We build machines to order, each for a single customer, mostly operators of air traffic control equipment rooms. They want an inspection robot that patrols the cabinet aisles at night, reads lamps and finds hot wiring.

1. Aisles: it turns on the spot in 700 mm clear. To pass open cabinet doors it is at most 320 mm wide from 100 to 850 mm above the floor. Below that it may reach 360 mm, and above it 420 mm while the head turns.
2. Floor: raised tiles and 1:12 ramps. It holds still on a ramp without power, and one person can push it away when it is dead.
3. Patrol speed 0.8 m/s. It stops short of a person's legs ahead. A stop button is in reach from both sides.
4. It carries our thermal core (44 x 44 x 60 mm body) and zoom camera (48 x 50 x 90 mm body), 0.5 kg together, each with four M3 threads on 28 x 40 mm. They look all round without unwinding, from 40° down to 80° up. The lenses go down to 1.1 m or lower and rise at least 350 mm. Loss of power must not drop them.
5. Four hours on a charge at 80 W average, 24 V. Our dock has two sprung pins, 76 mm apart and 110 mm above the floor, 10 N each, 5 A. The space below 60 mm is free there.
6. At most 45 kg, for two people to lift.
7. Clean, air-conditioned rooms, instructed staff only. Drivers and computer can be reached without taking panels off. Tell us what sideways push the raised head stands.
8. 30 a year. Build cost up to EUR 11,000 without the two cameras, with very little money for dedicated tools.
9. We are a sheet-metal and machining shop with an electronics bench. We have no moulding press, and our deburring drum takes nothing over 350 mm.

---

**1. What the aisle and the ramp ask**
I size for the full 45 kg. A 1:12 ramp pulls back with 45 × 9.81 / 12 = 37 N, and rolling drag at 2% adds 9 N, so a steady climb needs 46 N. Speeding up at 1 m/s² on the level needs 45 + 9 = 54 N. The hard part is a tall camera on a narrow body, so weight stays low, and the post, carriage and head housings, which rise, are aluminium.

**2. Turning within 700 mm**
Two driven wheels stand at mid-length, with four castors round them. The farthest corner, on the rear bumper, is 307 mm from the turning centre, which makes a 614 mm circle. With the driven wheels on the front castor line the same corner would sweep about 920 mm. Four driven wheels would also turn in place, but need two more servo motors and their cost.

**3. Keeping the wheels on the ground**
The castors stand 314 mm apart lengthwise. At the foot of a ramp a fixed wheel between them would hang 157 / 12 / 2 = 6.5 mm in the air. Each hub motor therefore sits on a swing arm, 155 mm from its pivot, that moves 4° either way: 10.8 mm up and down.
- The spring has 2 mm wire, 18 mm mean diameter and 9 coils, so about 3 N/mm. Pressed in by 22 mm it gives 66 N, which is 66 × 85 / 155 = 36 N at the wheel. The 3 kg motor adds 30 N.
- At a friction of 0.6 both wheels pull 2 × 66 × 0.6 = 79 N, or about 67 N at full droop. That climbs the ramp, but acceleration there must stay near 0.4 m/s².
- Each motor is rated at 3 N m on an 85 mm radius, so 70 N for the pair. The 4 N m power-off brakes hold 94 N at the rims, so grip sets the limit. Latching levers release them for pushing.

**4. Raising the cameras by 400 mm**
A 120 mm square post of 1.5 mm sheet rises through the hood on one size 15 rail with two blocks. A 16 x 5 ball screw lifts it.
- A 0.27 N m stepper gives at most 2π × 0.27 × 0.9 / 0.005 = 305 N. The lift is rated at 150 N, and what rises weighs an estimated 80 N.
- A trapezoidal screw would hold itself. At 35% efficiency it needs 150 × 0.005 / (2π × 0.35) = 0.34 N m, more than this motor has. So I take the ball screw and a motor with a power-off brake.
- The screw's lower bearings and the mast share one milled housing, and its upper bearing sits in a plate on the mast's top. Both are doweled, so that screw and rail run parallel.
- Two trays, two guards, the deck and the top plate wall the lift in, because the body's sides are open.

**5. Aiming without brakes**
Pan and tilt use the same drive: a small stepper, a single-start worm and a 50-tooth bronze wheel. The lead angle is atan(1/16) = 3.6°, which locks itself, so the cameras stay put without power. A belt would need a brake on each axis. Tilt is rated at 2 N m; cameras and housings of about 2.7 kg, 20 mm out of balance, need 0.5 N m.
With the head down, the robot tips lengthwise at 45 × 9.81 × 175 / 1000 = 77 N at the lenses, so I size the head's pieces for 80 N. The two pan bearings, 21 mm apart, then see up to 470 N.
Pan turns endlessly through an 18-way slip ring. Tilt runs from 45° down to 90° up, between pins.

**6. Stopping for people**
From 0.8 m/s at 1 m/s² it needs 0.32 m, plus 0.08 m for 0.1 s of reaction. The safety scanner's field reaches 0.6 m. The scanner hangs head down and looks out through a 13 mm slot between bumper and cover. Astern the speed falls to 0.3 m/s or less. With the lift up the controller keeps the wheels still, since a push of 18 N at the raised head already lifts castors.
The rear foam bumper stands 40 mm proud, 30 mm beyond the charging contacts, and passes under the dock's pins. Stop button, bumpers and scanner trip one safety relay; 0.5 s later a contactor cuts the drives and the brakes close.

**7. Bodywork for 30 a year**
- Base plate: 5 mm mild steel. Its weight is where I want it, and it takes M5 threads directly.
- Frame: 20 mm stock aluminium profile, sawn, drilled and tapped.
- Covers, trays and deck: 5052 sheet, laser cut, with bends where needed. None of these fits the deburring drum, so their edges are brushed by hand.
- Hood: ABS, vacuum formed. Its rounded shoulders would take welding and filling in sheet, and an injection mould can't be paid for by 30 pieces.
- Camera housings: an extrusion with screw ribs, about 12 m a year. Milling each from solid would turn a 4.4 kg block into roughly half a kilo. The die and the hood's mould are the only forming tools that I ask for.
- Lift housing, cheeks, carriage and nut bracket: milled 6061. Neck, head base and pan spindle: turned 6061.

**8. Cables past the moving joints**
The hub motors' leads leave at the axles, which move only 11 mm up and down, and are clipped to the base plate. A drag chain follows the post. Supply and data then pass the slip ring and the hollow pan spindle. The camera leads make three quarters of a loose turn round the tilt shaft and run out through its 12 mm bore. Body looms lie in saddles along the trays, with trim in the trays' windows and grommets in the round loom holes.

**Bought**
Hub motors, castors, scanner, bumpers, rail, ball screw, steppers, worm wheels, bearings, slip ring, a 24 V 20 Ah battery, drivers, computer and safety relay.

**Assembly**
1. Castors, clevises, arms, motors and springs go on the base plate, then scanner and spacers.
2. Lift, post and both trays are built up on the deck, which is set on the spacers.
3. Uprights, side rails, bulkhead and top plate follow.
4. Skirts and bumpers, then battery, covers and hood.
5. The post's rubber collar is bonded next, centred on the post, so the hood's 2.5 mm of play never presses on it.
6. The head is built on the bench, plugged in above the post and lowered into it.

**Service**
Wheel and lift drivers, computer and brake levers are reached from the open sides. The battery draws out to the rear once the rear cover and its strap are off.

**Check against the brief**
1. Aisle: met above the floor. Turning circle 614 of 700 mm; body 285 of 320 mm; 370 of 420 mm for the turning head at its worst tilt. At the floor, 358 of 360 mm with castors swivelled across depends on the bought castor, whose reach is to be measured before release.
2. Ramp: climbing and holding are met by calculation at a friction of 0.6; grip is to be tested. An open floor tile is felt too late at patrol speed: the drop sensors look 72 mm ahead of the castors, and stopping takes 400 mm. The depth camera must find it sooner. Pushing by hand: met at 46 N up a ramp with the head down and both levers up; missed if the robot dies with the head raised, until the lift's brake has the hand release of point 7.
3. Speed: met, 90 rpm on 170 mm wheels is 0.8 m/s. Stopping in 0.4 m: to be tested. Stop button: met, it stands out through the hood about 800 mm up.
4. Cameras: met. Endless pan, 45° down to 90° up (asked: 40° and 80°), lenses from 1.0 to 1.4 m (asked: 1.1 m, up by 350 mm); worms hold them, and the lift's brake must be ordered for over 80 × 0.005 / (2π) = 0.06 N m.
5. Charge: met by calculation, 24 × 20 / 80 = 6 h from full to empty. The contacts are at 110 mm and 76 mm apart.
6. Mass: to be weighed. I specify 35 kg, but a rough sum of the pieces comes nearer 40, which leaves 5 of the 45 kg for the feet and any ballast of point 7.
7. Access: met for the wheel and lift drivers and the computer; the control boards have a screwed lid. Missed for the pan and tilt drivers, inside the post and under the head cover: they must move to the trays unless the buyer exempts them. Push at the raised head: with the castors it tips over trailing inward, it overturns below 35 × 9.81 × 117 / 1400 = 29 N, since it leans before the opposite wheel lifts. The opposite castors lift sooner, at (343 × 117 − 66 × 235 + 66 × 1) / 1400 = 18 N, since the sprung wheel on that side pushes up. This is the price of the narrow body, and the main reason to keep the robot among instructed staff. They can stumble against it too, and even lowered the head stands only 35 × 9.81 × 117 / 1000 = 40 N sideways. The castors therefore stand 270 mm apart across, nearly as wide as the 360 mm at the floor allow; in line with the driven wheels, 236 mm apart, they would leave it 34 N. As drawn, castors lift at 25 N already with the head lowered; the buyer must say what push to expect, and more than that needs ballast low down. A safe stand with the head raised is missed. Before release the robot needs feet that fold out on both sides before the lift may rise; their reach, their drive and the switch that frees the lift have to be worked out. On a dead robot they must fold in by hand, once the head is down, so the lift's brake also needs a hand release that can be reached and lets the head down slowly. The model has neither the feet nor the hand release. A sideways push at the head, raised and lowered, is still to be tried.
8. Cost: not costed; the EUR 11,000 is still to be shown by quotes. Two driven wheels, stock profile, bent sheet, one worm drive used twice and only two forming tools serve it.
9. Shop: met, with hood and extrusion formed outside on simple tools, and what is over 350 mm deburred by hand.

Other trade-offs: the open sides suit clean rooms only, and changing the battery means removing a cover. At the castors the base plate stands 14.5 mm out past the bumpers on each side; ahead, the scanner's field is set wider than the castors, but astern a foot there isn't felt. The rear bumper must be widened to cover the castors before release, which brings the turning circle to about 640 mm.

design.py (build123d, millimetres) builds the pieces and their assembly, and ends with product, the parts list, where each made piece names the folder of its shop programs. Its other words: bodies: what moves as one, the first standing still; joins: how the copies of a body hold; joints: a tree, each at 0 in the pose drawn; stops: copies that meet at the end of a range; couples: gears, screws, belts and cables; rolls: how it runs on the floor; springs: their two ends; cables: drawn only; order: each copy with the way it comes from, and how far; show: about six seconds of the product at work; along: threaded on before the wire is fixed; yearly: how many are made in a year; spec: the ratings, loads, sizes and flows of such a product; drives: what moves each axis; tools: tool points with their payload; unit: two parts of one bought reducer or screw. Part 1 of 5:

FILE: design.py
"""Equipment-room inspection robot: two hub motors, a ball screw lift, and a pan-tilt head with a visible and a thermal camera."""
import math
from functools import cache

from build123d import *


# ---- Threads
PITCH = {3: 0.5, 4: 0.7, 5: 0.8, 6: 1.0}
CLEAR = {3: 3.4, 4: 4.5, 5: 5.5, 6: 6.6}
HEAD_POCKET = {4: (8, 4.5), 5: (9.5, 5.5), 6: (11, 6.5)}  # counterbores for ISO 4762 heads
CLINCH_HOLE = {3: 4.2, 4: 5.4, 5: 6.4}
LEAD_IN = 0.5
PRESS = 0.02  # by which a seat is under the ring or pin that is pressed into it; with retaining compound
DOWEL_D, DOWEL_L = 4, 12
DOWEL_TIGHT, DOWEL_SLIP = DOWEL_D - PRESS, DOWEL_D + 0.02  # reamed
DOWEL_SLOT = (DOWEL_D + 1, DOWEL_D + 0.05)  # length and width; milled
RELIEF = 0.3  # by which a face that must not bear stands back
SHEET_T = 2
POCKET_R, POCKET_FLOOR = 6.5, 3  # pockets that lighten what is lifted

# ---- Body; the front looks toward -y, and the wheel axle lies over the origin
BODY_W, BODY_L, CORNER_R = 285, 510, 30
COVER_Z, COVER_H, COVER_WRAP, COVER_T = 64, 577, 53, 1.2
COVER_LIP_L, COVER_LIP_Z = 18, (222, 626)  # lips along the uprights' inner faces
BUMPER_Z, BUMPER_H, BUMPER_PROUD, BUMPER_WRAP = 24, 27, 2, 47  # the band round each end is a foam bumper; the scanner looks out through the gap above it
REAR_BUMPER_PROUD = 40  # 30 beyond the charging contacts, which are the next thing to touch
SKIRT_W, SKIRT_T, SKIRT_R, SKIRT_Y, SKIRT_FLANGE, SKIRT_NOTCH = 252, 4, 5, 227, 23, 4  # the angle behind each bumper
SKIRT_ARM_X, SKIRT_ARM_W, SKIRT_BLOCK_X, SKIRT_BLOCK_Y, SKIRT_BLOCK_L, SKIRT_HOLES, SKIRT_WASHER_T = 45, 34, 54, 157, 42, 26, 1
SKIRT_CLIP_X, SKIRT_CLIP_Y, BUMPER_LEAD_X, BUMPER_LEAD_Z, BUMPER_LEAD_D = 37, (146, 190), -35, 33, 7
BAR_L, BAR_H, BAR_Z, BAR_RIM, BAR_BACK, BAR_PROUD, BAR_SONAR_X = 218, 36, 340, 5, 2.5, 0.5, 94
GRILLE_COLUMNS, GRILLE_ROWS, GRILLE_PITCH, GRILLE_D, GRILLE_Z = 23, 17, 9, 3, 200
MICROPHONE_D, MICROPHONE_Z = 7, GRILLE_Z - GRILLE_PITCH * (GRILLE_ROWS - 1) / 2
HOOD_Z, HOOD_H, HOOD_T = 642, 140, 3
HOOD_DRAFT = 1.5
HOOD_SHOULDER_R, HOOD_CREST_R, HOOD_TAIL_R = 55, 60, 40
HOOD_CREST_Y, HOOD_SLOPE = 25, 20
DISH_D, DISH_DEPTH = 174, 2
POST_PLAY, COLLAR_W, COLLAR_T, COLLAR_R = 2.5, 132, 6, 14  # the hood's play round the post takes up the frame's tolerances
SCREEN_W, SCREEN_H, SCREEN_RIM, SCREEN_DOWN = 216, 146, 10, 100
BLOCK_W, BLOCK_L, BLOCK_H, BLOCK_X, BLOCK_Y = 28, 28, 23, 124, 163  # hood blocks
PANEL_D, NOTCH_W, NOTCH_OUT = 22.3, 3.2, 1.8  # stop button, main switch and reset button in the IEC 60947 hole
RESET_Z, SWITCH_Y, SWITCH_Z = 585, 122, 280  # the reset button is in the rear cover, the main switch on the left tray, well inside the body
STOP_Y, STOP_HOLE, STOP_PILLAR_L, STOP_HOLES, STOP_PLATE = 24, 34, 125, 44, (32, 58, 3)  # the stop button stands over the left tray, through the hood behind the post
SONAR_D, SONAR_X, SONAR_Z, DOCK_SENSOR_Z = 18.3, 70, 290, 245  # rear ultrasonic sensors and the receiver of the dock's beam
CHARGE_Z, CHARGE_L, CHARGE_H, CHARGE_T, CHARGE_SCREW_X = 110, 170, 44, 8, 77  # charging block
CONTACT_L, CONTACT_H, CONTACT_T, CONTACT_X, CONTACT_SUNK = 50, 28, 4, 38, 2

# ---- Frame
BASE_W, BASE_L, BASE_T, BASE_Z = 220, 507, 5, 67  # its ends back the covers' lower edges
DECK_W, DECK_L, DECK_T, DECK_Z = 276, BODY_L - 2 * COVER_WRAP, 4, 204
TOP_T, TOP_Z = 3, 636
BASE_TOP, DECK_TOP = BASE_Z + BASE_T, DECK_Z + DECK_T
PROFILE, SLOT_W, SLOT_LIP, SLOT_ROOM, SLOT_FLOOR, PROFILE_BORE = 20, 6.2, 1.8, 11, 4, 4.2  # 20 x 20, slot 6
SPACER_X, UPRIGHT_X, COLUMN_Y = 100, 128, (DECK_L - PROFILE) / 2
SPACER_L, UPRIGHT_L, SIDE_RAIL_L = DECK_Z - BASE_TOP, TOP_Z - DECK_TOP, DECK_L - 2 * PROFILE
SIDE_RAIL_Z, COVER_SCREW_Z, BULKHEAD_SCREW_Z = 335, (250, 600), (104, 172)
TRAY_X, TRAY_Y, TRAY_L, TRAY_T, TRAY_FLANGE, TRAY_SCREW_X, TRAY_SCREW_Y = 90, -12, 324, 1.2, 22, 78, (-125, -25, 125)
GUARD_Y, GUARD_T, GUARD_GAP, GUARD_FLANGE, GUARD_HOLE, GUARD_SCREW_Z = (-154, 76), 1, 4, 20, 11, (226, 560)  # with trays, deck and top plate they shut the lift in
WINDOW_Y, WINDOW_Z, WINDOW_W, WINDOW_R = 121, (385, 530), 44, 8  # the trays' cable windows lie behind the rear guard
LID_W, LID_Z, LID_T, LID_GAP, LID_PILLAR_L = 298, 352, 1, 0.5, 35  # the lid over the boards
LID_PILLARS = [(-138, 372), (70, 372), (0, 548), (-138, 622), (138, 622)]
LIMIT_GROMMET, SCREEN_GROMMET, STOP_GROMMET, MOTOR_GROMMET, LOOM_HOLE = (-23, 372), (30, 129), (-104, -40), (106, -112), 28
BULKHEAD_T, BULKHEAD_Z, BULKHEAD_H = 3, 76, 286
BATTERY_W, BATTERY_L, BATTERY_H, BATTERY_Y = 176, 150, 118, 155
STRAP_W, STRAP_Y, STRAP_SCREW_X, PAD_T = 24, 216, 102, 3  # behind the spacers; it goes on when the battery is in
LIP_W, LIP_H, GRIP_ROOM, STOP_W = 128, 24, 18, 50  # the battery's tray draws out to the rear, by a lip with room for the fingers
BATTERY_PLUG, BATTERY_PLUG_H, BATTERY_PLUG_IN = (-34, BATTERY_L / 2 + 7, 78), 22, 8  # on the pack's rear face
XT60, BATTERY_LEAD_D = 3.6, 5  # half the pitch of the plug's pins
CLIP_W, CLIP_H, CLIP_X, CLIP_Y, CROSS_CLIP_Y, POST_CLIP_Z = 20, 15, 40, -68, -96, 690  # cable clips; the cable lies CLIP_H off the wall
SADDLE_W, SADDLE_H, FLAT_CLIP_H = 20, 14, 4  # a saddle's opening, and how far its middle, and that of a flat clip, lie off the wall
# The looms' ways: along both trays, behind the bulkhead, on and under the deck, under the base plate
LOOM_X, AISLE_Y, AISLE_Z, FOOT_Z, UNDER_Z = TRAY_X + SADDLE_H, SADDLE_H - DECK_L / 2, 262, DECK_TOP + SADDLE_H, DECK_Z - SADDLE_H
UPPER_Z, LOWER_Z, GAP_Y, SIGNAL_Y, SUPPLY_Y, RISE_Y, RISE_Z, CROSS_Y = 522, 395, 5, -120, 47, -150, 490, 165
FLOOR_X, FLOOR_Y, LOOM_PITCH = -12, (-131, -60), 3.6

# ---- Wheels
WHEEL_D, WHEEL_W, WHEEL_X = 170, 45, 118
AXLE_Z, AXLE_D, AXLE_FLATS, AXLE_END_X = WHEEL_D / 2, 16, 14, 68
LEAD_NOTCH_X, LEAD_NOTCH_W, LEAD_RISE = 55, 20, 6  # a motor's lead leaves the middle of its axle, and dips into a notch of the base plate as the wheel drops
ARM_X, ARM_W, PIVOT_Y, PIVOT_Z, PIVOT_D, PIVOT_BOSS, BUSH_D = 81, 20, -155, AXLE_Z, 10, 22, 12
# A wheel rises and drops 11 between the castors, for a sill, the foot and the crest of a 1:12 ramp, and the heights of bought tyres and castors
SWING = (-4, 4)
LEVER_L, LEVER_POSE, LEVER_THROW = 103, 30, 25  # a wheel's brake is released by lifting its lever, from the open side
ARM_TOP, ARM_BELLY, ARM_UNDER, ARM_BACK = AXLE_Z + AXLE_FLATS / 2 - 0.5, 68, 82, 101
AXLE_CAP_L, AXLE_CAP_T, AXLE_SCREW_Y = 42, 10, 15
CLEVIS_GAP, CLEVIS_EAR, CLEVIS_L, CLEVIS_H, CLEVIS_BRIDGE, CLEVIS_DOWEL_Y = ARM_W + 2.2, 10, 37, 26, 8, 8
CLEVIS_W, CLEVIS_REACH = CLEVIS_GAP + 2 * CLEVIS_EAR, 24  # from its closed end to the pivot
CLEVIS_SLOT_DEPTH = BASE_T + 1
SPRING_Y, SPRING_D, SPRING_WIRE, SPRING_COILS, SPRING_FITTED, SPRING_FREE = -70, 20, 2, 9, 40, 62
SPRING_POST_D, SPRING_POST_L, SPRING_SPIGOT, DROOP_GAP, BUMP_GAP = 10, ARM_BACK + SPRING_FITTED - BASE_TOP, 3.6, 6, 6.4
CASTOR_X, CASTOR_Y = 135, 157  # swivelled across, they reach 358 of the 360 allowed at the floor
CASTOR_D, CASTOR_TRAIL, CASTOR_PLATE, CASTOR_HOLES, CASTOR_PLATE_T, WASHER_T = 50, 18, 47, 35, 2.5, 0.8
SCANNER_Y, SCANNER_W, SCANNER_H, SCANNER_HEAD_D, SCANNER_HEAD_H, SCANNER_HOLES = -182, 60, 86, 48, 36, 36  # it hangs head down, and scans 57 above the floor
SCANNER_PILLAR_L, SCANNER_PILLAR_X, SCANNER_PILLAR_Y, SCANNER_PLATE_T = 50, 38, 22, 3

# ---- Lift
POST_W, POST_T, POST_R, POST_Y, POST_Z, POST_TOP, STROKE = 120, 1.5, 5, -55, 220, 876, 400
CAP_LID, CAP_T, CAP_SCREW_Y, CAP_SCREW_DOWN = 3, 14, 30, 9
POST_L = POST_TOP - CAP_LID - POST_Z
CARRIAGE_H, CARRIAGE_T, CARRIAGE_Y = 110, 10, POST_Y + POST_W / 2
POST_SCREW_X, POST_SCREW_Z, STRIP_W, STRIP_T = 47, (9, 101), 15, 10
GUIDE_X, GUIDE_H, GUIDE_HOLES, GUIDE_BLOCK_Z = -24, 24, 26, (22, 88)  # size 15 profile rail, short blocks
GUIDE_W, RAIL_W, SEAT, SEAT_PLAY = 34, 15, 1, 0.05  # rail and nut bracket lie between the shoulders of milled seats, the blocks against one
SEAT_Y = CARRIAGE_Y + CARRIAGE_T - SEAT
RAIL_Y = SEAT_Y + GUIDE_H
RAIL_Z, RAIL_L, RAIL_PITCH, RAIL_END = 214, 520, 60, 20
RAIL_HOLE_Z = [RAIL_Z + RAIL_END + RAIL_PITCH * i for i in range(9)]
MAST_W, MAST_T, MAST_TOP, BRACE_X, BRACE_Z = 30, 20, 742, 8, 664
MAST_L, MAST_Y = MAST_TOP - DECK_Z, RAIL_Y - SEAT + MAST_T / 2
MAST_END_SCREWS, MAST_END_DOWELS = [(-7, 3.5), (7, -3.5)], [(-10, -5), (10, 5)]
MAST_HEAD_T, BUFFER_Y, BUFFER_H = 10, 13, 12
LIMIT_Z, LIMIT_HOLES = (238, 716), 9
SCREW_X, SCREW_Y, SCREW_D, SCREW_LEAD = 22, 40, 16, 5
NUT_D, NUT_CIRCLE, BRACKET_W, BRACKET_H, BRACKET_Z, BRACKET_SCREW_X, BRACKET_SCREW_Z = 28, 38, 44, 36, 236, 15, 27  # DIN 69051 nut
HOUSING_W, HOUSING_H, HOUSING_HOLES, HOUSING_ARM_W, HOUSING_ARM_END = 68, 18, 40, 36, 30  # its arm carries the mast
BELL_W, BELL_H, BELL_R, BELL_ROOM, BELL_FLOOR, BELL_FLANGE, BELL_HOLES, BELL_SPIGOT, BELL_WINDOW, BELL_WINDOW_Z = 57, 48, 16, 52, 4, 5, 58, 2, 20, 21
LIFT_NUT_NOSE, LIFT_NUT_H = 5, 8  # its hexagon stands clear below the housing
CHAIN_Y, CHAIN_FIXED_X, CHAIN_FIXED_Z, CHAIN_MOVING_X, CHAIN_MOVING_Z, CHAIN_HOLES, CHAIN_D = -138, -56, 480, 40, 280, 16, 16
CHAIN_BEND_Z, ANCHOR_HOLES, ANCHOR_SOCKET = CHAIN_FIXED_Z + 26, 28, 16
GROMMET_Z, GROMMET_D, CABLE_HOLE = 240, 16, 12

# ---- Bearings: bore, outside, width
LIFT_BEARING, TOP_BEARING, PAN_BEARING, TILT_BEARING, WORM_BEARING = (12, 28, 8), (10, 26, 8), (30, 47, 9), (20, 32, 7), (6, 19, 6)
WORM_FLANGE = (22, 1.5)  # of the worm's bearing, F626
PAN_SEAL, TILT_SEAL = (35, 45, 7), (20, 28, 4)

# ---- Worm drive of pan and tilt, about the wheel's axis from the face that carries it
MODULE, WHEEL_TEETH, WORM_PITCH_D, PRESSURE_ANGLE, BACKLASH = 1, 50, 16, 20, 0.08
WORM_LEAD, WORM_Y, WORM_Z = math.pi * MODULE, -(MODULE * WHEEL_TEETH + WORM_PITCH_D) / 2, 23
HELIX = math.degrees(math.atan(MODULE / WORM_PITCH_D))
WORM_L, WORM_HUB_D, WORM_HUB_END, WORM_SET_X, WORM_SHOULDER, WORM_TAIL = 20, 12, 25, 18, -20, -29
GEAR_W, GEAR_HUB_D, GEAR_HUB_L, SHAFT_D, SHAFT_BORE, SHAFT_COLLAR, FLAT_DEPTH, FLAT_L = 10, 32, 10, 20, 12, 23, 1, 8
GEAR_Z, GEAR_SET_Z = WORM_Z - GEAR_W / 2, WORM_Z + (GEAR_W + GEAR_HUB_L) / 2
MOUNT_W, MOUNT_H, MOUNT_T, MOTOR_X, WALL_X, WALL_T, WALL_W, KEEPER_Z = 40, 43, 4, 28, -26, 8, 26, 13.8
MOUNT_SCREWS, MOUNT_DOWELS, MOUNT_DOWEL_IN, MOUNT_RELIEF = [(-8, -48), (8, -48)], [(-16, -48), (16, -48)], 5, 50
NEMA17_W, NEMA17_HOLES, NEMA17_PILOT, NEMA17_SHAFT, NEMA17_SHAFT_L = 42, 31, 22, 5, 20
MAGNET_Z, MAGNET_D, MAGNET_T = 44, 35, 5
PILLARS, PILLAR_L, SHORT_PILLAR_L = [(-36, -34), (-36, 30), (36, 30)], 50, 20
RING_HOLES, RING_BODY, RING_PLATE_T = 35, 22, 3  # slip ring flange
RING_STUB_D, RING_STUB_L, HOSE_L, HOSE_IN = 8, 10.5, 26, 8  # a hose turns the rotor, and bends to let it run on its own axis

# ---- Head
PAN_POSE, TILT_Z, TILT_AHEAD, TILT_RANGE = 5, 1000, 5, (-45, 90)
NECK_FLANGE_D, NECK_FLANGE_T, NECK_D, NECK_H, NECK_BOLTS, NECK_SPIGOT_D, NECK_SPIGOT = 106, 12, 76, 36, 90, 56, 4
PAN_SPACER_L, CAP_HOLE = 12, 42
PAN_STACK = 2 * PAN_BEARING[2] + PAN_SPACER_L
HEAD_BASE_D, HEAD_BASE_Z, HEAD_BASE_H, HEAD_BASE_FLOOR, HEAD_BASE_ROOM, HEAD_BASE_BEVEL = 118, 914, 22, 6, 90, 8
SPINDLE_FLANGE_D, SPINDLE_FLANGE_T, SPINDLE_BOLTS, SPINDLE_END = 60, 5, 48, 55
FLOOR_T, FLOOR_SCREWS, FLOOR_HOLE = 3, [(x, y) for x in (-43, 43) for y in (-25, 25)], 26
FLOOR_TOP = HEAD_BASE_Z + HEAD_BASE_H + FLOOR_T
CHEEK_L, CHEEK_T, CHEEK_Y, CHEEK_UP, CHEEK_R, CHEEK_DOWN = 118, 12, 36, 40, 30, TILT_Z - FLOOR_TOP
CHEEK_SCREW_X, HEAD_COVER_T, HEAD_COVER_SCREW_Z = 52, 1.5, (-38, -2)
STOP_R, STOP_ANGLE, PIN_ANGLE = 20, 82, -sum(TILT_RANGE) / 2  # the pins meet 3 degrees past each end of the range
HUB_FLANGE_D, HUB_FLANGE_T, HUB_D, HUB_L, HUB_BOLTS, HUB_SPIGOT_D, HUB_BORE = 52, 4, 30, 12, 41, 24, 16
CABLE_SLOT_L, CABLE_SLOT_W, CABLE_SLOT_Y, LOOP_R, LOOP_Y = 14, 9, -25, 28, -33
HEAD_SOCKET_AT, HEAD_SOCKET, CAMERA_SOCKET = (-50, -30), (14, 10, 10), (8, 3, 5)  # for plugs of 1 mm pitch, which pass the shaft's bore, slot and bushes
CAMERA_W, CAMERA_H, CAMERA_BEVEL, CAMERA_L, CAMERA_Y = 86, 94, 23, 200, 104
CAMERA_WALL, CAMERA_SIDE_WALL, PORT_Y, PORT_Z, PORT_BOSS = 2, 4, 28, 32, 7
SHAFT_END = CAMERA_Y - CAMERA_W / 2
HUB_SET_Y = SHAFT_END - (HUB_L + HUB_FLANGE_T) / 2
SLED_SCREW_X, SLED_SCREW_Z, SLED_L, SLED_T, SLED_FLOOR = 71, 8, 160, 3, -22
MODULE_HOLES = [(x, y) for x in (-55, -15) for y in (-14, 14)]
GASKET_T, GASKET_GAP, FRONT_CAP_T, REAR_CAP_T, REAR_CAP_POCKET, REAR_CAP_BEVEL = 1, 0.85, 4, 9, 6, 1.5
CAP_BOSS_D, CAP_BOSS, WINDOW_D, WINDOW_T, WINDOW_SEAT, APERTURE = 68, 5, 50, 3, 4.2, 42
RETAINER_T, RETAINER_BOLTS = 2.5, 59

# ---- Electrics
# Flanged units: length, width, height
UNITS = {"Wheel driver": (134, 97, 31), "Lift driver": (102, 75, 34), "Computer": (160, 110, 34), "Router": (60, 40, 30), "Safety relay": (100, 70, 23),
         "Side sonar": (40, 24, 20), "Drop sensor": (30, 14, 12), "Line sensor": (110, 17, 37), "Depth camera": (165, 30, 40), "Speaker": (70, 70, 30), "Air sensor": (50, 38, 21),
         "Contactor": (48, 45, 42), "Regulator": (80, 54, 23)}
EAR, EAR_T, SOCKET, SOCKET_Z = 8, 2, 6, 10
RIGHT_TRAY_UNITS = {"Wheel driver": (-60, 410), "Lift driver": (55, 285), "Computer": (-50, 576), "Router": (105, 596), "Side sonar": (-65, 295)}
LEFT_TRAY_UNITS = {"Safety relay": (70, 580), "Regulator": (-60, 600), "Contactor": (-40, 285), "Side sonar": (65, 295)}
BULKHEAD_UNITS = {"Depth camera": (0, BAR_Z), "Speaker": (-45, 215), "Air sensor": (50, 245)}
DROP_X, DROP_Y, LINE_Y = 102, 211, -98
FAN_AT, FAN_W, FAN_T, FAN_HOLES = (50, 165), 60, 15, 50
BULKHEAD_CABLE_HOLES = [(72, BAR_Z), (-45, 235), (50, 245), (0, 150)]
ANTENNAS, ANTENNA_HOLE = [(-55, 150), (55, 150)], 6.5
BOARD_T, STANDOFF_L = 1.6, 10
LEFT_TRAY_BOARDS = {"Power board": ((130, 84), (-80, 460)), "Base board": ((120, 70), (64, 453))}  # size, place
BOARD_MARGIN, AXIS_BOARD_W, AXIS_BOARD_Y, AXIS_BOARD_HOLE = 5, 84, (-46, 36), 24
# Plugs along a board's lower (-1) and upper (1) edge
POWER_PLUGS = {"charge": (-48, -1), "battery": (-29, -1), "switch": (-8, -1), "drives": (30, -1), "axes": (48, -1),
               "computer": (-40, 1), "router": (-15, 1), "safety": (-2, 1), "head": (12, 1), "base": (38, 1)}
SWITCH_TERMINAL_BACK = 7  # the main switch is wired to a terminal, which stands back from the edge and leaves the drives' return its width
BASE_PLUGS = {"limits": (-41, -1), "lift": (-22, -1), "can": (-4, -1), "air": (15, -1), "floor": (38, -1),
              "supply": (-40, 1), "usb": (-17, 1), "sonar": (10, 1), "stop": (29, 1), "head": (42, 1)}
AXIS_PLUGS = {"bus": (-22, -39), "motor": (33, 5)}

UP, DOWN, RIGHT, LEFT, REAR, FRONT = (0, 0, 1), (0, 0, -1), (1, 0, 0), (-1, 0, 0), (0, 1, 0), (0, -1, 0)
ON_FLOOR, HANGING = (Align.CENTER, Align.CENTER, Align.MIN), (Align.CENTER, Align.CENTER, Align.MAX)
SIDES = (-1, 1)


# ---- Patterns and features
def at(x, y, z, way=UP):
    """A place whose z axis points the given way; its x axis lies along x, or along y where the way does."""
    return Plane((x, y, z), x_dir=(0, way[0], 0) if way[0] else RIGHT, z_dir=way).location


def corners(half_x, half_y, x=0, y=0):
    return [(x + i * half_x, y + j * half_y) for i in SIDES for j in SIDES]


def square(pitch, x=0, y=0):
    return corners(pitch / 2, pitch / 2, x, y)


def polar(radius, degrees):
    return radius * math.cos(math.radians(degrees)), radius * math.sin(math.radians(degrees))


def circle_of(diameter, count, start=0):
    return [polar(diameter / 2, start + 360 * i / count) for i in range(count)]


def ear_holes(unit, x=0, y=0):
    length, width, _ = UNITS[unit]
    return corners((length + EAR) / 2, width / 2 - EAR, x, y) if width > 45 else [(x + i * (length + EAR) / 2, y) for i in SIDES]


def board_holes(board, x=0, y=0):
    (length, width), _ = LEFT_TRAY_BOARDS[board]
    return corners(length / 2 - BOARD_MARGIN, width / 2 - BOARD_MARGIN, x, y)


def rounds(diameter, points):
    """Round holes in the open sketch."""
    with Locations(*points):
        Circle(diameter / 2, mode=Mode.SUBTRACT)


def windows(width, height, points, radius=6):
    """Rounded windows in the open sketch."""
    with Locations(*points):
        RectangleRounded(width, height, radius, mode=Mode.SUBTRACT)


def drilled(diameter, depth, places):
    with Locations(*places):
        Cylinder(diameter / 2, depth, align=HANGING, mode=Mode.SUBTRACT)


def sunk(diameter, depth, places):
    """A 90 degree cone that opens to the diameter."""
    with Locations(*places):
        Cone(diameter / 2 - depth, diameter / 2, depth, align=HANGING, mode=Mode.SUBTRACT)


def seat(diameter, depth, places):
    """A bore with a lead-in."""
    drilled(diameter, depth, places)
    sunk(diameter + 2 * LEAD_IN, LEAD_IN, places)


def tapped(size, depth, places):
    """A blind thread, drilled three pitches deeper."""
    drilled(size, depth, places)
    drilled(size - PITCH[size], depth + 3 * PITCH[size], places)


def dowelled(depth, places):
    """A blind sliding fit for a dowel that stands this deep; reamed 1 deeper, and drilled 1 more."""
    drilled(DOWEL_SLIP, depth + 1, places)
    drilled(DOWEL_D - 0.2, depth + 2, places)


def pocketed(pockets, depth):
    """Pockets down from z = 0, each as x, y, width, height."""
    with BuildSketch() as sketch:
        for x, y, width, height in pockets:
            with Locations((x, y)):
                RectangleRounded(width, height, POCKET_R)
    extrude(sketch.sketch, -depth, mode=Mode.SUBTRACT)


def counterbored(size, depth, places):
    drilled(CLEAR[size], depth, places)
    drilled(*HEAD_POCKET[size], places)


def countersunk(size, depth, places):
    drilled(CLEAR[size], depth, places)
    sunk(2.25 * size, (2.25 * size - CLEAR[size]) / 2, places)


def shape_of(points, plane=Plane.XY):
    """A closed outline as a sketch that faces the plane's way."""
    area = sum(a[0] * b[1] - a[1] * b[0] for a, b in zip(points, points[1:] + points[:1]))
    with BuildSketch(plane) as sketch:
        Polygon(*(points if area > 0 else points[::-1]), align=None)
    return sketch.sketch


def eased(profile, size=LEAD_IN):
    """A turned profile of (radius, z), anticlockwise, with a lead-in on each outer corner that has room for one."""
    out = []
    for a, b, c in zip(profile[-1:] + profile, profile, profile[1:] + profile[:1]):
        into, away = Vector(b) - Vector(a), Vector(c) - Vector(b)
        if b[0] > 0 and into.cross(away).Z > 0 and abs(into.dot(away)) < 1e-6 and min(into.length, away.length) > 2.1 * size:
            out += [tuple(Vector(b) - into.normalized() * size)[:2], tuple(Vector(b) + away.normalized() * size)[:2]]
        else:
            out.append(b)
    return out


def steps(bore, *lengths):
    """A stepped profile round a plain bore; lengths: z, diameter, z, diameter, ... z, with z rising."""
    outside = [(d / 2, z) for z0, d, z1 in zip(lengths[::2], lengths[1::2], lengths[2::2]) for z in (z0, z1)]
    return [(bore / 2, lengths[0]), *outside, (bore / 2, lengths[-1])]


def turn(profile):
    revolve(shape_of(profile, Plane.XZ), Axis.Z)


def strip(path, thickness, radii, plane=Plane.XY):
    """The section of a sheet whose outer face follows the path, with the metal on its left; square bends with these inner radii."""
    ways = [(Vector(b) - Vector(a)).normalized() for a, b in zip(path, path[1:])]
    left = [Vector(-w.Y, w.X) * thickness for w in ways]
    inner = [tuple(Vector(p) + n)[:2] for p, n in zip(path, [left[0], *(a + b for a, b in zip(left, left[1:])), left[-1]])]
    with BuildSketch(plane) as sketch:
        Polygon(*path, *inner[::-1], align=None)
        for i, radius in enumerate(radii, 1):
            tight, wide = (inner[i], path[i]) if ways[i - 1].cross(ways[i]).Z > 0 else (path[i], inner[i])
            for point, r in ((tight, radius), (wide, radius + thickness)):
                fillet(sketch.vertices().sort_by_distance(point)[0], r)
    return sketch.sketch


# ---- Covers
def hood_body(inset, below=0):
    """The hood's outer form, or the room at some depth inside it."""
    spread = below * math.tan(math.radians(HOOD_DRAFT)) - inset
    with BuildPart() as body:
        with BuildSketch(Plane.XY.offset(-below)):
            Rectangle(BODY_W + 2 * spread, BODY_L + 2 * spread)
        extrude(amount=HOOD_H - inset + below, taper=HOOD_DRAFT)
        split(bisect_by=Plane(SCREEN_SEAT).offset(-inset), keep=Keep.BOTTOM)
        for which, radius in ((0, HOOD_SHOULDER_R), (-2, HOOD_CREST_R), (-1, HOOD_TAIL_R)):
            across = body.edges().filter_by(Axis.X).filter_by(lambda e: e.center().Z > 1)
            fillet(across.sort_by(Axis.Y)[which], radius - inset)
        fillet(body.edges().filter_by(lambda e: abs(e.center().X) > BODY_W / 3 and e.center().Z > 1), CORNER_R - inset)
        with Locations((0, POST_Y, HOOD_H - inset - DISH_DEPTH)):
            Cone(DISH_D / 2 + inset / 6, DISH_D / 2 + inset / 6 + 6 * DISH_DEPTH, 2 * DISH_DEPTH, align=ON_FLOOR, mode=Mode.SUBTRACT)
    return body.part


SCREEN_SEAT = Pos(0, HOOD_CREST_Y, HOOD_H) * Rot(-HOOD_SLOPE, 0, 0) * Pos(0, SCREEN_DOWN, 0)
POST_OPENING = (POST_W + 2 * POST_PLAY, POST_W + 2 * POST_PLAY, POST_R + POST_PLAY)
SCREEN_OPENING = (SCREEN_W - 2 * SCREEN_RIM + 1, SCREEN_H - 2 * SCREEN_RIM + 1, 5)
STOP_AT = (-TRAY_SCREW_X, STOP_Y)


@cache
def make_hood():
    with BuildPart() as hood:
        add(hood_body(0))
        add(hood_body(HOOD_T, 1), mode=Mode.SUBTRACT)
        with BuildSketch(Location((0, POST_Y, HOOD_H))):
            RectangleRounded(*POST_OPENING)
        with BuildSketch(Location((*STOP_AT, HOOD_H))):
            Circle(STOP_HOLE / 2)
        with BuildSketch(SCREEN_SEAT):
            RectangleRounded(*SCREEN_OPENING)
        extrude(amount=4 * HOOD_T, both=True, mode=Mode.SUBTRACT)
    return hood.part


def make_hood_block():
    lean = math.tan(math.radians(HOOD_DRAFT))
    foot = BODY_W / 2 - HOOD_T - BLOCK_X + (HOOD_Z - TOP_Z - TOP_T) * lean
    with BuildPart() as block:
        extrude(shape_of([(foot - BLOCK_W, 0), (foot, 0), (foot - BLOCK_H * lean, BLOCK_H), (foot - BLOCK_W, BLOCK_H)], Plane.XZ), BLOCK_L / 2, both=True)
        drilled(5, 10, [at(0, 0, 0, DOWN)])
    return block.part


def make_collar():
    """Wipes the post. It is centred on the post by shims and bonded once the hood is screwed down, so it covers the hood's play without pressing on the post."""
    with BuildPart() as collar:
        with BuildSketch():
            RectangleRounded(COLLAR_W, COLLAR_W, COLLAR_R)
            windows(POST_W + 0.6, POST_W + 0.6, [(0, 0)], POST_R)
        extrude(amount=COLLAR_T)
    return collar.part


def cover_blank():
    """Front and rear cover share their form; the flanges lie on the uprights, and the lips take screws from the open sides. All cut edges are brushed round, 0.3, before bending."""
    x, lip, low, high = BODY_W / 2, UPRIGHT_X - PROFILE / 2, *COVER_LIP_Z
    path, radii = [(-x, COVER_WRAP), (-x, 0), (x, 0), (x, COVER_WRAP)], [2, CORNER_R - COVER_T, CORNER_R - COVER_T, 2]
    with BuildPart() as cover:
        extrude(strip([(-lip - COVER_T, COVER_WRAP), *path, (lip + COVER_T, COVER_WRAP)], COVER_T, radii), COVER_H)
        bent = [(lip + 2 * COVER_T, COVER_WRAP), (lip, COVER_WRAP), (lip, COVER_WRAP + COVER_LIP_L)]
        mirror(extrude(strip(bent, COVER_T, [COVER_T], Plane.XY.offset(low - COVER_Z)), high - low), Plane.YZ)
        drilled(CLINCH_HOLE[5], COVER_T, [at(i * lip, COVER_WRAP + PROFILE / 2, z - COVER_Z, (i, 0, 0)) for i in SIDES for z in COVER_SCREW_Z])
        drilled(11, COVER_T, [at(i * UPRIGHT_X, COVER_WRAP, SIDE_RAIL_Z - COVER_Z, REAR) for i in SIDES])
    return cover.part


COVER_FACE = Plane((0, 0, -COVER_Z), x_dir=RIGHT, z_dir=FRONT)  # heights on it count from the floor


def grille():
    """A field with rounded corners; the middle of the lowest row is the microphone's."""
    across, up = GRILLE_COLUMNS // 2, GRILLE_ROWS // 2
    return [(i * GRILLE_PITCH, GRILLE_Z + j * GRILLE_PITCH) for i in range(-across, across + 1) for j in range(-up, up + 1)
            if abs(i) + abs(j) < across + up and (i, j) != (0, -up)]


@cache
def make_front_cover():
    with BuildPart() as cover:
        add(cover_blank())
        with BuildSketch(COVER_FACE):
            with Locations((0, BAR_Z)):
                SlotOverall(BAR_L, BAR_H)
            with Locations((0, MICROPHONE_Z)):
                Circle(MICROPHONE_D / 2)
        extrude(amount=-COVER_T, mode=Mode.SUBTRACT)
        hole = Solid.make_cylinder(GRILLE_D / 2, COVER_T, Plane.XY.offset(-COVER_T))
        add(Compound([hole.moved(COVER_FACE.location * Pos(x, z)) for x, z in grille()]), mode=Mode.SUBTRACT, clean=False)
    return cover.part


def make_rear_cover():
    with BuildPart() as cover:
        add(cover_blank())
        with BuildSketch(COVER_FACE):
            with Locations((0, RESET_Z)):
                Circle(PANEL_D / 2)
            with Locations((-SONAR_X, SONAR_Z), (SONAR_X, SONAR_Z), (0, DOCK_SENSOR_Z)):
                Circle(SONAR_D / 2)
            with Locations((0, CHARGE_Z)):
                SlotCenterToCenter(2 * CONTACT_X, CONTACT_H)
            with Locations((-CHARGE_SCREW_X, CHARGE_Z), (CHARGE_SCREW_X, CHARGE_Z)):
                Circle(CLINCH_HOLE[4] / 2)
        extrude(amount=-COVER_T, mode=Mode.SUBTRACT)
    return cover.part


SKIRT_TOP = BUMPER_Z + BUMPER_H
SKIRT_BLOCK_H = BASE_Z - SKIRT_TOP
SKIRT_SCREWS = corners(SKIRT_BLOCK_X, SKIRT_HOLES / 2, 0, SKIRT_Y - SKIRT_BLOCK_Y)
DROP_POINTS = [(i * DROP_X, SKIRT_Y - DROP_Y) for i in SIDES]


def make_skirt():
    """An angle whose face y = 0 backs the bumper out to its corners. It hangs by two arms that pass under the scanner's view, and carries the drop sensors."""
    bend, reach = SKIRT_R + SKIRT_T, SKIRT_Y - SKIRT_BLOCK_Y + SKIRT_BLOCK_L / 2
    with BuildPart() as skirt:
        extrude(strip([(bend + 1, BUMPER_H), (0, BUMPER_H), (0, 0)], SKIRT_T, [SKIRT_R], Plane.YZ), SKIRT_W / 2, both=True)
        with BuildSketch(Plane.XY.offset(BUMPER_H)) as sketch:
            with Locations((0, bend)):
                Rectangle(SKIRT_W, SKIRT_FLANGE - bend, align=(Align.CENTER, Align.MIN))
                Rectangle(2 * SKIRT_ARM_X + SKIRT_ARM_W, reach - bend, align=(Align.CENTER, Align.MIN))
            with Locations((0, SKIRT_FLANGE - SKIRT_NOTCH)):
                Rectangle(2 * SKIRT_ARM_X - SKIRT_ARM_W, reach, align=(Align.CENTER, Align.MIN), mode=Mode.SUBTRACT)
            fillet(sketch.vertices().filter_by(lambda v: v.Y > bend + 1), 4)
            rounds(CLEAR[5], SKIRT_SCREWS)
            rounds(3, [p for spot in DROP_POINTS for p in ear_holes("Drop sensor", *spot)])
        extrude(amount=-SKIRT_T)
        drilled(BUMPER_LEAD_D, SKIRT_T, [at(BUMPER_LEAD_X, 0, BUMPER_LEAD_Z - BUMPER_Z, FRONT)])
    return skirt.part


def make_skirt_block():
    with BuildPart() as block:
        with BuildSketch():
            Rectangle(SKIRT_BLOCK_H, SKIRT_BLOCK_L)
            rounds(CLEAR[5], [(0, i * SKIRT_HOLES / 2) for i in SIDES])
        extrude(amount=SKIRT_BLOCK_H)
    return block.part


BAR_SONARS = [(i * BAR_SONAR_X, 0) for i in SIDES]


def make_bar_window():
    with BuildPart() as window:
        with BuildSketch():
            SlotOverall(BAR_L + BAR_RIM, BAR_H + 2 * BAR_RIM)
        extrude(amount=-BAR_BACK)
        with BuildSketch():
            SlotOverall(BAR_L - 0.4, BAR_H - 0.4)
        extrude(amount=COVER_T + BAR_PROUD)
        drilled(SONAR_D, COVER_T + BAR_PROUD + BAR_BACK, [at(x, y, COVER_T + BAR_PROUD) for x, y in BAR_SONARS])
    return window.part


def make_charge_block():
    with BuildPart() as block:
        with BuildSketch():
            RectangleRounded(CHARGE_L, CHARGE_H, 6)
        extrude(amount=CHARGE_T)
        with BuildSketch(Plane.XY.offset(CHARGE_T)):
            with Locations((-CONTACT_X, 0), (CONTACT_X, 0)):
                RectangleRounded(CONTACT_L + 0.4, CONTACT_H + 0.4, 5.2)
        extrude(amount=-CONTACT_SUNK, mode=Mode.SUBTRACT)
        drilled(CLEAR[4], CHARGE_T, [at(i * CONTACT_X, 0, CHARGE_T) for i in SIDES])
        counterbored(4, CHARGE_T, [at(i * CHARGE_SCREW_X, 0, CHARGE_T) for i in SIDES])
    return block.part


def make_contact():
    with BuildPart() as contact:
        with BuildSketch():
            RectangleRounded(CONTACT_L, CONTACT_H, 5)
        extrude(amount=CONTACT_T)
        countersunk(4, CONTACT_T, [at(0, 0, CONTACT_T)])
    return contact.part


# ---- Chassis and frame
CASTORS = corners(CASTOR_X, CASTOR_Y)
SPACERS, UPRIGHTS = corners(SPACER_X, COLUMN_Y), corners(UPRIGHT_X, COLUMN_Y)
CLEVIS_HOLES, CLEVIS_PINS = ([(i * (CLEVIS_GAP + CLEVIS_EAR) / 2, y) for i in SIDES] for y in (-CLEVIS_REACH / 2, CLEVIS_DOWEL_Y))
CLEVIS_SCREWS, CLEVIS_DOWELS = ([(i * ARM_X + x, PIVOT_Y + y) for i in SIDES for x, y in points] for points in (CLEVIS_HOLES, CLEVIS_PINS))
TRAY_SCREWS = [(i * TRAY_SCREW_X, y) for i in SIDES for y in TRAY_SCREW_Y]
GUARD_SCREWS = [(y + i * GUARD_HOLE, z) for y, i in zip(GUARD_Y, SIDES) for z in GUARD_SCREW_Z]
MAST_SCREWS, MAST_DOWELS = ([(GUIDE_X + x, MAST_Y + y) for x, y in points] for points in (MAST_END_SCREWS, MAST_END_DOWELS))
HOUSING_SCREWS = square(HOUSING_HOLES, SCREW_X, SCREW_Y) + [(GUIDE_X - HOUSING_ARM_END + 7, MAST_Y + i * (HOUSING_ARM_W / 2 - 7)) for i in SIDES]
STRAP_SCREWS = [(i * STRAP_SCREW_X, STRAP_Y) for i in SIDES]
HOOD_BLOCKS = corners(BLOCK_X, BLOCK_Y)
FLOOR_CABLE_HOLES = [(FLOOR_X, y) for y in FLOOR_Y]
SCANNER_PILLARS = corners(SCANNER_PILLAR_X, SCANNER_PILLAR_Y, 0, SCANNER_Y)
STOP_PILLARS = [(-TRAY_SCREW_X, STOP_Y + i * STOP_HOLES / 2) for i in SIDES]


def make_base_plate():
    with BuildPart() as plate:
        with BuildSketch() as sketch:
            Rectangle(BASE_W, BASE_L)
            with Locations(*[(0, i * CASTOR_Y) for i in SIDES]):
                Rectangle(2 * CASTOR_X + CASTOR_PLATE + 1, CASTOR_PLATE + 1)
            for side in SIDES:
                with Locations((side * WHEEL_X, 0)):
                    Rectangle(WHEEL_W + 8, WHEEL_D + 14, mode=Mode.SUBTRACT)
                    Rectangle(2 * (WHEEL_X - AXLE_END_X + 1), 76, mode=Mode.SUBTRACT)
                    Rectangle(2 * (WHEEL_X - LEAD_NOTCH_X), LEAD_NOTCH_W, mode=Mode.SUBTRACT)
            fillet(sketch.vertices(), 4)
            windows(NEMA17_W + 4, NEMA17_W + 4, [(SCREW_X, SCREW_Y)], 4)
            windows(SCANNER_W + 2, SCANNER_W + 2, [(0, SCANNER_Y)], 4)
            windows(196, 22, [(0, -232)])
            windows(76, 108, [(0, 189)])
            windows(40, 56, [(i * 68, 215) for i in SIDES])
            windows(150, 28, [(0, 87)])
            windows(36, 26, [(i * 68, -200) for i in SIDES] + [(28, -128)])
            windows(32, 24, [(i * 64, 120) for i in SIDES])
            windows(24, 50, [(24, -20)])
            rounds(LOOM_HOLE, FLOOR_CABLE_HOLES)
            rounds(CLEAR[5], SPACERS + [(i * ARM_X, SPRING_Y) for i in SIDES])
            rounds(5, CLEVIS_SCREWS + [(x, i * (SKIRT_Y - y)) for x, y in SKIRT_SCREWS for i in SIDES])
            rounds(DOWEL_TIGHT, CLEVIS_DOWELS)
            rounds(4, STRAP_SCREWS + [p for castor in CASTORS for p in square(CASTOR_HOLES, *castor)])
            rounds(3, SCANNER_PILLARS + ear_holes("Line sensor", 0, LINE_Y))
        extrude(amount=BASE_T)
    return plate.part


def make_scanner_plate():
    with BuildPart() as plate:
        with BuildSketch():
            RectangleRounded(2 * SCANNER_PILLAR_X + 12, 2 * SCANNER_PILLAR_Y + 12, 5)
            rounds(CLEAR[3], square(SCANNER_HOLES) + corners(SCANNER_PILLAR_X, SCANNER_PILLAR_Y))
        extrude(amount=SCANNER_PLATE_T)
    return plate.part


def make_deck():
    """Closed between the guards, and over the wheels, from which it keeps the looms. It holds the lift's bearings in their housing, and the mast passes through it."""
    with BuildPart() as deck:
        with BuildSketch():
            RectangleRounded(DECK_W, DECK_L, 2)
            windows(130, 4 * SADDLE_H, [(0, -DECK_L / 2)])
            windows(130, 64, [(0, 118)], 10)
            rounds(LOOM_HOLE, [MOTOR_GROMMET])
            windows(MAST_W + 2, MAST_T + 2, [(GUIDE_X, MAST_Y)], 1)
            rounds(LIFT_BEARING[1] - 5, [(SCREW_X, SCREW_Y)])
            rounds(CLEAR[5], SPACERS + UPRIGHTS)
            rounds(CLEAR[4], HOUSING_SCREWS + TRAY_SCREWS)
            rounds(4, [(GUIDE_X, BUFFER_Y)])
        extrude(amount=DECK_T)
    return deck.part


def make_top_plate():
    """A ring round the post, with a tab bent up behind the mast. Warm air from the computer and the rear bay leaves by two windows."""
    face, rear, front, tab = MAST_Y + MAST_T / 2, GUARD_Y[1] - 2, GUARD_Y[0] + 2, BRACE_Z - TOP_Z + 10
    with BuildPart() as plate:
        with BuildSketch():
            RectangleRounded(DECK_W, DECK_L, 2)
            windows(POST_W + 12, rear - front, [(0, (rear + front) / 2)])
            windows(30, 280, [(112, 0)])
            windows(70, 40, [(-25, 115)])
            rounds(CABLE_HOLE + 2, [SCREEN_GROMMET, STOP_GROMMET])
            rounds(CLEAR[5], UPRIGHTS)
            rounds(CLEAR[4], TRAY_SCREWS + HOOD_BLOCKS + STOP_PILLARS)
            rounds(ANTENNA_HOLE, ANTENNAS)
        extrude(amount=TOP_T)
        extrude(strip([(face, tab), (face, 0), (rear, 0)], TOP_T, [TOP_T], Plane.YZ.offset(GUIDE_X)), MAST_W / 2 + 3, both=True)
        drilled(CLEAR[5], TOP_T, [at(GUIDE_X + i * BRACE_X, face, BRACE_Z - TOP_Z, FRONT) for i in SIDES])
    return plate.part


def make_stop_plate():
    """It lies on two pillars, which take a blow on the stop button straight down into the left tray."""
    width, length, thickness = STOP_PLATE
    with BuildPart() as plate:
        with BuildSketch():
            SlotOverall(length, width, rotation=90)
            rounds(PANEL_D, [(0, 0)])
            rounds(CLEAR[4], [(0, i * STOP_HOLES / 2) for i in SIDES])
        extrude(amount=thickness)
    return plate.part


def profile_section():
    half = PROFILE / 2
    flank = [(half + 1, SLOT_W / 2), (half - SLOT_LIP, SLOT_W / 2), (half - SLOT_LIP, SLOT_ROOM / 2), (SLOT_ROOM / 2 + 1.2, SLOT_ROOM / 2), (SLOT_FLOOR, SLOT_FLOOR - 1.2)]
    slot = shape_of(flank + [(x, -y) for x, y in flank[::-1]])
    with BuildSketch() as section:
        RectangleRounded(PROFILE, PROFILE, 1.5)
        with PolarLocations(0, 4):
            add(slot, mode=Mode.SUBTRACT)
        Circle(PROFILE_BORE / 2, mode=Mode.SUBTRACT)
    return section.sketch


def profile_bar(length, cross_holes=()):
    """A length of frame profile, tapped M5 at both ends. cross_holes: height and way."""
    with BuildPart() as bar:
        extrude(profile_section(), length)
        drilled(5, 15, [at(0, 0, 0, DOWN), at(0, 0, length)])
        for z, way in cross_holes:
            drilled(CLEAR[5], PROFILE, [at(0, 0, z, way) * Pos(0, 0, PROFILE / 2)])
    return bar.part


def make_spacer():
    return profile_bar(SPACER_L)


def make_upright():
    return profile_bar(UPRIGHT_L, [(z - DECK_TOP, RIGHT) for z in COVER_SCREW_Z] + [(SIDE_RAIL_Z - DECK_TOP, REAR)])


def make_side_rail():
    return profile_bar(SIDE_RAIL_L)


def tray(side, units, boards, openings=(), holes=(), pillars=()):
    """Its outer face is z = 0; y counts up from the deck. Openings, holes and the pillars on its top are placed by the robot's y and z."""
    with BuildPart() as sheet:
        path = [(0, -TRAY_FLANGE), (0, 0), (UPRIGHT_L, 0), (UPRIGHT_L, -TRAY_FLANGE)]
        extrude(strip(path[::-1], TRAY_T, [TRAY_T, TRAY_T], Plane.YZ.offset(side * TRAY_Y)), TRAY_L / 2, both=True)
        drilled(CLINCH_HOLE[4], TRAY_T, [at(side * y, 0, TRAY_SCREW_X - TRAY_X, FRONT) for y in TRAY_SCREW_Y])
        drilled(CLINCH_HOLE[4], TRAY_T, [at(side * y, UPRIGHT_L, TRAY_SCREW_X - TRAY_X, REAR) for y in (*TRAY_SCREW_Y, *pillars)])
        with BuildSketch(Location((0, -DECK_TOP, 0))):
            for y, z, width, height, radius in [*[(WINDOW_Y, z, WINDOW_W, WINDOW_W, WINDOW_R) for z in WINDOW_Z], *openings]:
                with Locations((side * y, z)):
                    RectangleRounded(width, height, radius)
            for diameter, points in [(CLEAR[4], GUARD_SCREWS), *holes]:
                with Locations(*[(side * y, z) for y, z in points]):
                    Circle(diameter / 2)
            with Locations(*[p for unit, spot in units.items() for p in ear_holes(unit, *spot)], *[p for board, (_, spot) in boards.items() for p in board_holes(board, *spot)]):
                Circle(CLINCH_HOLE[3] / 2)
        extrude(amount=-TRAY_T, mode=Mode.SUBTRACT)
    return sheet.part


def make_right_tray():
    return tray(1, RIGHT_TRAY_UNITS, {})


def make_left_tray():
    notch = PANEL_D / 2 + NOTCH_OUT
    openings = [(CHAIN_Y, CHAIN_FIXED_Z, ANCHOR_SOCKET + 1, ANCHOR_SOCKET + 1, 1), (SWITCH_Y, SWITCH_Z + notch / 2, NOTCH_W, notch, 0.2)]
    holes = [(CLEAR[4], [(CHAIN_Y, CHAIN_FIXED_Z + i * ANCHOR_HOLES / 2) for i in SIDES]), (CABLE_HOLE, [LIMIT_GROMMET]), (PANEL_D, [(SWITCH_Y, SWITCH_Z)]), (CLINCH_HOLE[3], LID_PILLARS)]
    return tray(-1, LEFT_TRAY_UNITS, LEFT_TRAY_BOARDS, openings, holes, [y for _, y in STOP_PILLARS])


LID_POINTS = [(-y, z) for y, z in LID_PILLARS]

def make_board_lid():
    """It shuts in both boards, the safety relay and its regulator; the left tray's face is z = 0. The top plate closes it above, and a saddle lines each of its two notches."""
    x, top, relief, height = LID_W / 2, LID_PILLAR_L + LID_T, 3 * LID_T, TOP_Z - LID_GAP - LID_Z
    with BuildPart() as lid:
        extrude(strip([(x, LID_GAP), (x, top), (-x, top), (-x, LID_GAP)], LID_T, [LID_T, LID_T], Plane.XZ.offset(-height)), height - relief)
        extrude(strip([(2 * relief, top), (0, top), (0, LID_GAP)], LID_T, [LID_T], Plane.YZ), x - relief, both=True)
        with Locations((-SIGNAL_Y, 0, 0), (-SUPPLY_Y, 0, 0)):
            Box(SADDLE_W + 5, 2 * LID_T, SADDLE_H + SADDLE_W / 2 + 3, align=ON_FLOOR, mode=Mode.SUBTRACT)
        drilled(CLEAR[3], LID_T, [at(across, z - LID_Z, top) for across, z in LID_POINTS])
    return lid.part


def make_lift_guard():
    """A wall between the trays; its face y = 0 looks at the lift."""
    x, foot = TRAY_X - TRAY_T, DECK_TOP + GUARD_GAP
    with BuildPart() as guard:
        extrude(strip([(-x, GUARD_FLANGE), (-x, 0), (x, 0), (x, GUARD_FLANGE)], GUARD_T, [GUARD_T, GUARD_T]), UPRIGHT_L - 2 * GUARD_GAP)
        drilled(CLINCH_HOLE[4], GUARD_T, [at(i * x, GUARD_HOLE, z - foot, (i, 0, 0)) for i in SIDES for z in GUARD_SCREW_Z])
    return guard.part


BULKHEAD_SCREWS = [(i * SPACER_X, z) for i in SIDES for z in BULKHEAD_SCREW_Z]


def make_bulkhead():
    with BuildPart() as plate:
        with BuildSketch(Location((0, -BULKHEAD_Z, 0))):
            with Locations((0, BULKHEAD_Z + BULKHEAD_H / 2)):
                RectangleRounded(BASE_W, BULKHEAD_H, 6)
            windows(170, 36, [(0, 295)])
            windows(2 * SCANNER_PILLAR_X + 24, 2 * (SCANNER_PILLAR_L + SCANNER_PLATE_T + 4), [(0, BASE_TOP)])
            rounds(FAN_W - 4, [FAN_AT])
            rounds(CABLE_HOLE + 2, BULKHEAD_CABLE_HOLES)
            rounds(CLEAR[5], BULKHEAD_SCREWS)
            rounds(3, square(FAN_HOLES, *FAN_AT) + [p for unit, spot in BULKHEAD_UNITS.items() for p in ear_holes(unit, *spot)])
        extrude(amount=BULKHEAD_T)
    return plate.part


BATTERY_STOP = BATTERY_L / 2 + 0.3 + SHEET_T
STRAP_H = BATTERY_H + PAD_T


def make_battery_tray():
    """The front lip draws the pack out, and the rear one is the grip. The strap's screws hold its two ears."""
    front, rear = -BATTERY_STOP, BATTERY_L / 2 + GRIP_ROOM + SHEET_T
    with BuildPart() as sheet:
        extrude(strip([(front, LIP_H), (front, 0), (rear, 0), (rear, LIP_H)], SHEET_T, [SHEET_T, SHEET_T], Plane.YZ), LIP_W / 2, both=True)
        with BuildSketch():
            RectangleRounded(BATTERY_W, BATTERY_L - 10, 3)
            with Locations((0, STRAP_Y - BATTERY_Y)):
                RectangleRounded(BASE_W, STRAP_W, 3)
        extrude(amount=SHEET_T)
        drilled(CLEAR[4], SHEET_T, [at(x, y - BATTERY_Y, SHEET_T) for x, y in STRAP_SCREWS])
    return sheet.part


def make_battery_strap():
    """It presses the pack down through the pad, and a tab comes down behind it."""
    x, top, foot, back = BATTERY_W / 2 + 1, STRAP_H, BASE_W / 2, BATTERY_Y + BATTERY_STOP - STRAP_Y
    with BuildPart() as strap:
        extrude(strip([(-foot, 0), (-x, 0), (-x, top), (x, top), (x, 0), (foot, 0)], SHEET_T, [SHEET_T] * 4, Plane.XZ), STRAP_W / 2, both=True)
        extrude(strip([(back, top - LIP_H), (back, top + SHEET_T), (0, top + SHEET_T)], SHEET_T, [SHEET_T], Plane.YZ), STOP_W / 2, both=True)
        drilled(CLEAR[4], SHEET_T, [at(x, 0, SHEET_T) for x, _ in STRAP_SCREWS])
    return strap.part


# ---- Suspension
AXLE_NOTCH = (-PIVOT_Y, AXLE_Z + AXLE_FLATS / 2 - PIVOT_Z, AXLE_D + 0.2, 2 * AXLE_FLATS, 3.5)  # place, size and corner radius


def make_swing_arm():
    """Drawn about its pivot; the spring stands on its back, and the notch takes the flats of the hub motor's axle."""
    end = AXLE_CAP_L / 2 + 1
    side = [(PIVOT_Y, PIVOT_Z + PIVOT_BOSS / 2), (PIVOT_Y, PIVOT_Z - PIVOT_BOSS / 2), (SPRING_Y - 35, ARM_UNDER), (-end - 12, ARM_UNDER), (-end, ARM_BELLY), (end, ARM_BELLY),
            (end, ARM_TOP), (-end - 6, ARM_TOP), (-end - 22, ARM_BACK), (SPRING_Y - 35, ARM_BACK)]
    on_top = lambda y, z=ARM_TOP: at(0, y - PIVOT_Y, z - PIVOT_Z)
    with BuildPart() as arm:
        with BuildSketch(Plane.YZ) as sketch:
            add(shape_of([(y - PIVOT_Y, z - PIVOT_Z) for y, z in side]))
            fillet(sketch.vertices().filter_by(lambda v: 1 < v.X < end - PIVOT_Y - 1), 8)
            Circle(PIVOT_BOSS / 2)
            with Locations(AXLE_NOTCH[:2]):
                RectangleRounded(*AXLE_NOTCH[2:], mode=Mode.SUBTRACT)
        extrude(amount=ARM_W / 2, both=True)
        seat(BUSH_D, ARM_W, [at(i * ARM_W / 2, 0, 0, (i, 0, 0)) for i in SIDES])
        tapped(5, 14, [on_top(i * AXLE_SCREW_Y) for i in SIDES])
        drilled(SPRING_POST_D + 3, ARM_BACK - ARM_UNDER, [on_top(SPRING_Y, ARM_BACK)])
    return arm.part


def make_axle_cap():
    with BuildPart() as cap:
        with BuildSketch():
            Rectangle(ARM_W, AXLE_CAP_L)
            rounds(CLEAR[5], [(0, i * AXLE_SCREW_Y) for i in SIDES])
        extrude(amount=AXLE_CAP_T)
    return cap.part


def make_clevis():
    """It lies on the base plate and opens to the rear; the pivot is over its origin. Two dowels set the wheel's toe: one in a hole, one in a slot that points at the hole."""
    with BuildPart() as clevis:
        with BuildSketch(Location((0, -CLEVIS_REACH, 0))):
            Rectangle(CLEVIS_W, CLEVIS_L, align=(Align.CENTER, Align.MIN))
            with Locations((0, CLEVIS_BRIDGE)):
                Rectangle(CLEVIS_GAP, CLEVIS_L, align=(Align.CENTER, Align.MIN), mode=Mode.SUBTRACT)
        extrude(amount=CLEVIS_H)
        seat(PIVOT_D, CLEVIS_W, [at(CLEVIS_W / 2, 0, PIVOT_Z - BASE_TOP, RIGHT)])
        drilled(CLEAR[5], CLEVIS_H, [at(x, y, CLEVIS_H) for x, y in CLEVIS_HOLES])
        dowelled(BASE_T, [at(*CLEVIS_PINS[0], 0, DOWN)])
        with BuildSketch():
            with Locations(CLEVIS_PINS[1]):
                SlotOverall(*DOWEL_SLOT)
        extrude(amount=CLEVIS_SLOT_DEPTH, mode=Mode.SUBTRACT)
    return clevis.part


CLIP_8, CLIP_5 = (8, 1.1), (5, 0.8)  # DIN 6799 grooves: diameter, width
PIN_GROOVE_Z = CLEVIS_W / 2 + 0.05
PIVOT_PIN = eased(steps(0, -PIN_GROOVE_Z - 3.5, PIVOT_D - 0.04, PIN_GROOVE_Z + 3.5))
SPRING_POST = eased(steps(0, 0, SPRING_POST_D, SPRING_POST_L - SPRING_SPIGOT, SPRING_D - 2 * SPRING_WIRE - 0.9, SPRING_POST_L, SPRING_D + 2, SPRING_POST_L + 3))


def groove(diameter, width, z):
    revolve(shape_of([(diameter / 2, z), (diameter, z), (diameter, z + width), (diameter / 2, z + width)], Plane.XZ), Axis.Z, mode=Mode.SUBTRACT)


def make_pivot_pin():
    with BuildPart() as pin:
        turn(PIVOT_PIN)
        groove(*CLIP_8, PIN_GROOVE_Z)
        groove(*CLIP_8, -PIN_GROOVE_Z - CLIP_8[1])
    return pin.part


def make_spring_post():
    with BuildPart() as post:
        turn(SPRING_POST)
        tapped(5, 14, [at(0, 0, 0, DOWN)])
    return post.part


def make_spring():
    with BuildPart() as spring:
        turn(steps(SPRING_D - 2 * SPRING_WIRE, 0, SPRING_D, SPRING_FITTED))
    return spring.part


# ---- Lift
def make_mast():
    """Its ends are milled square to the rail's seat; dowels in them set both of the ball screw's bearings to the rail."""
    with BuildPart() as mast:
        with BuildSketch():
            Rectangle(MAST_W, MAST_T)
            with Locations((0, -MAST_T / 2)):
                Rectangle(RAIL_W + SEAT_PLAY, 2 * SEAT, mode=Mode.SUBTRACT)
        extrude(amount=MAST_L)
        tapped(4, 11, [at(0, RAIL_Y - MAST_Y, z - DECK_Z, FRONT) for z in RAIL_HOLE_Z])
        tapped(5, 11, [at(i * BRACE_X, MAST_T / 2, BRACE_Z - DECK_Z, REAR) for i in SIDES])
        for z, way in ((0, DOWN), (MAST_L, UP)):
            tapped(5, 14, [at(x, y, z, way) for x, y in MAST_END_SCREWS])
            drilled(DOWEL_SLIP, DOWEL_L / 2 + 2, [at(x, y, z, way) for x, y in MAST_END_DOWELS])
        tapped(3, 7, [at(-MAST_W / 2, i * LIMIT_HOLES / 2, z - DECK_Z, LEFT) for i in SIDES for z in LIMIT_Z])
    return mast.part


def about_screw(points, z, way=UP):
    return [at(x - SCREW_X, y - SCREW_Y, z, way) for x, y in points]


def make_mast_head():
    """Drawn about the ball screw."""
    left, front, rear = GUIDE_X - MAST_W / 2 - SCREW_X, CARRIAGE_Y + 2 - SCREW_Y, MAST_Y + MAST_T / 2 - SCREW_Y
    with BuildPart() as plate:
        with BuildSketch():
            with Locations(((left + rear) / 2, (front + rear) / 2)):
                RectangleRounded(rear - left, rear - front, 3)
            rounds(TOP_BEARING[1] - 4, [(0, 0)])
            rounds(4, [(GUIDE_X - SCREW_X, BUFFER_Y - SCREW_Y)])
        extrude(amount=MAST_HEAD_T)
        seat(TOP_BEARING[1] - PRESS, TOP_BEARING[2], [at(0, 0, 0, DOWN)])
        counterbored(5, MAST_HEAD_T, about_screw(MAST_SCREWS, MAST_HEAD_T))
        drilled(DOWEL_TIGHT, MAST_HEAD_T, about_screw(MAST_DOWELS, MAST_HEAD_T))
    return plate.part
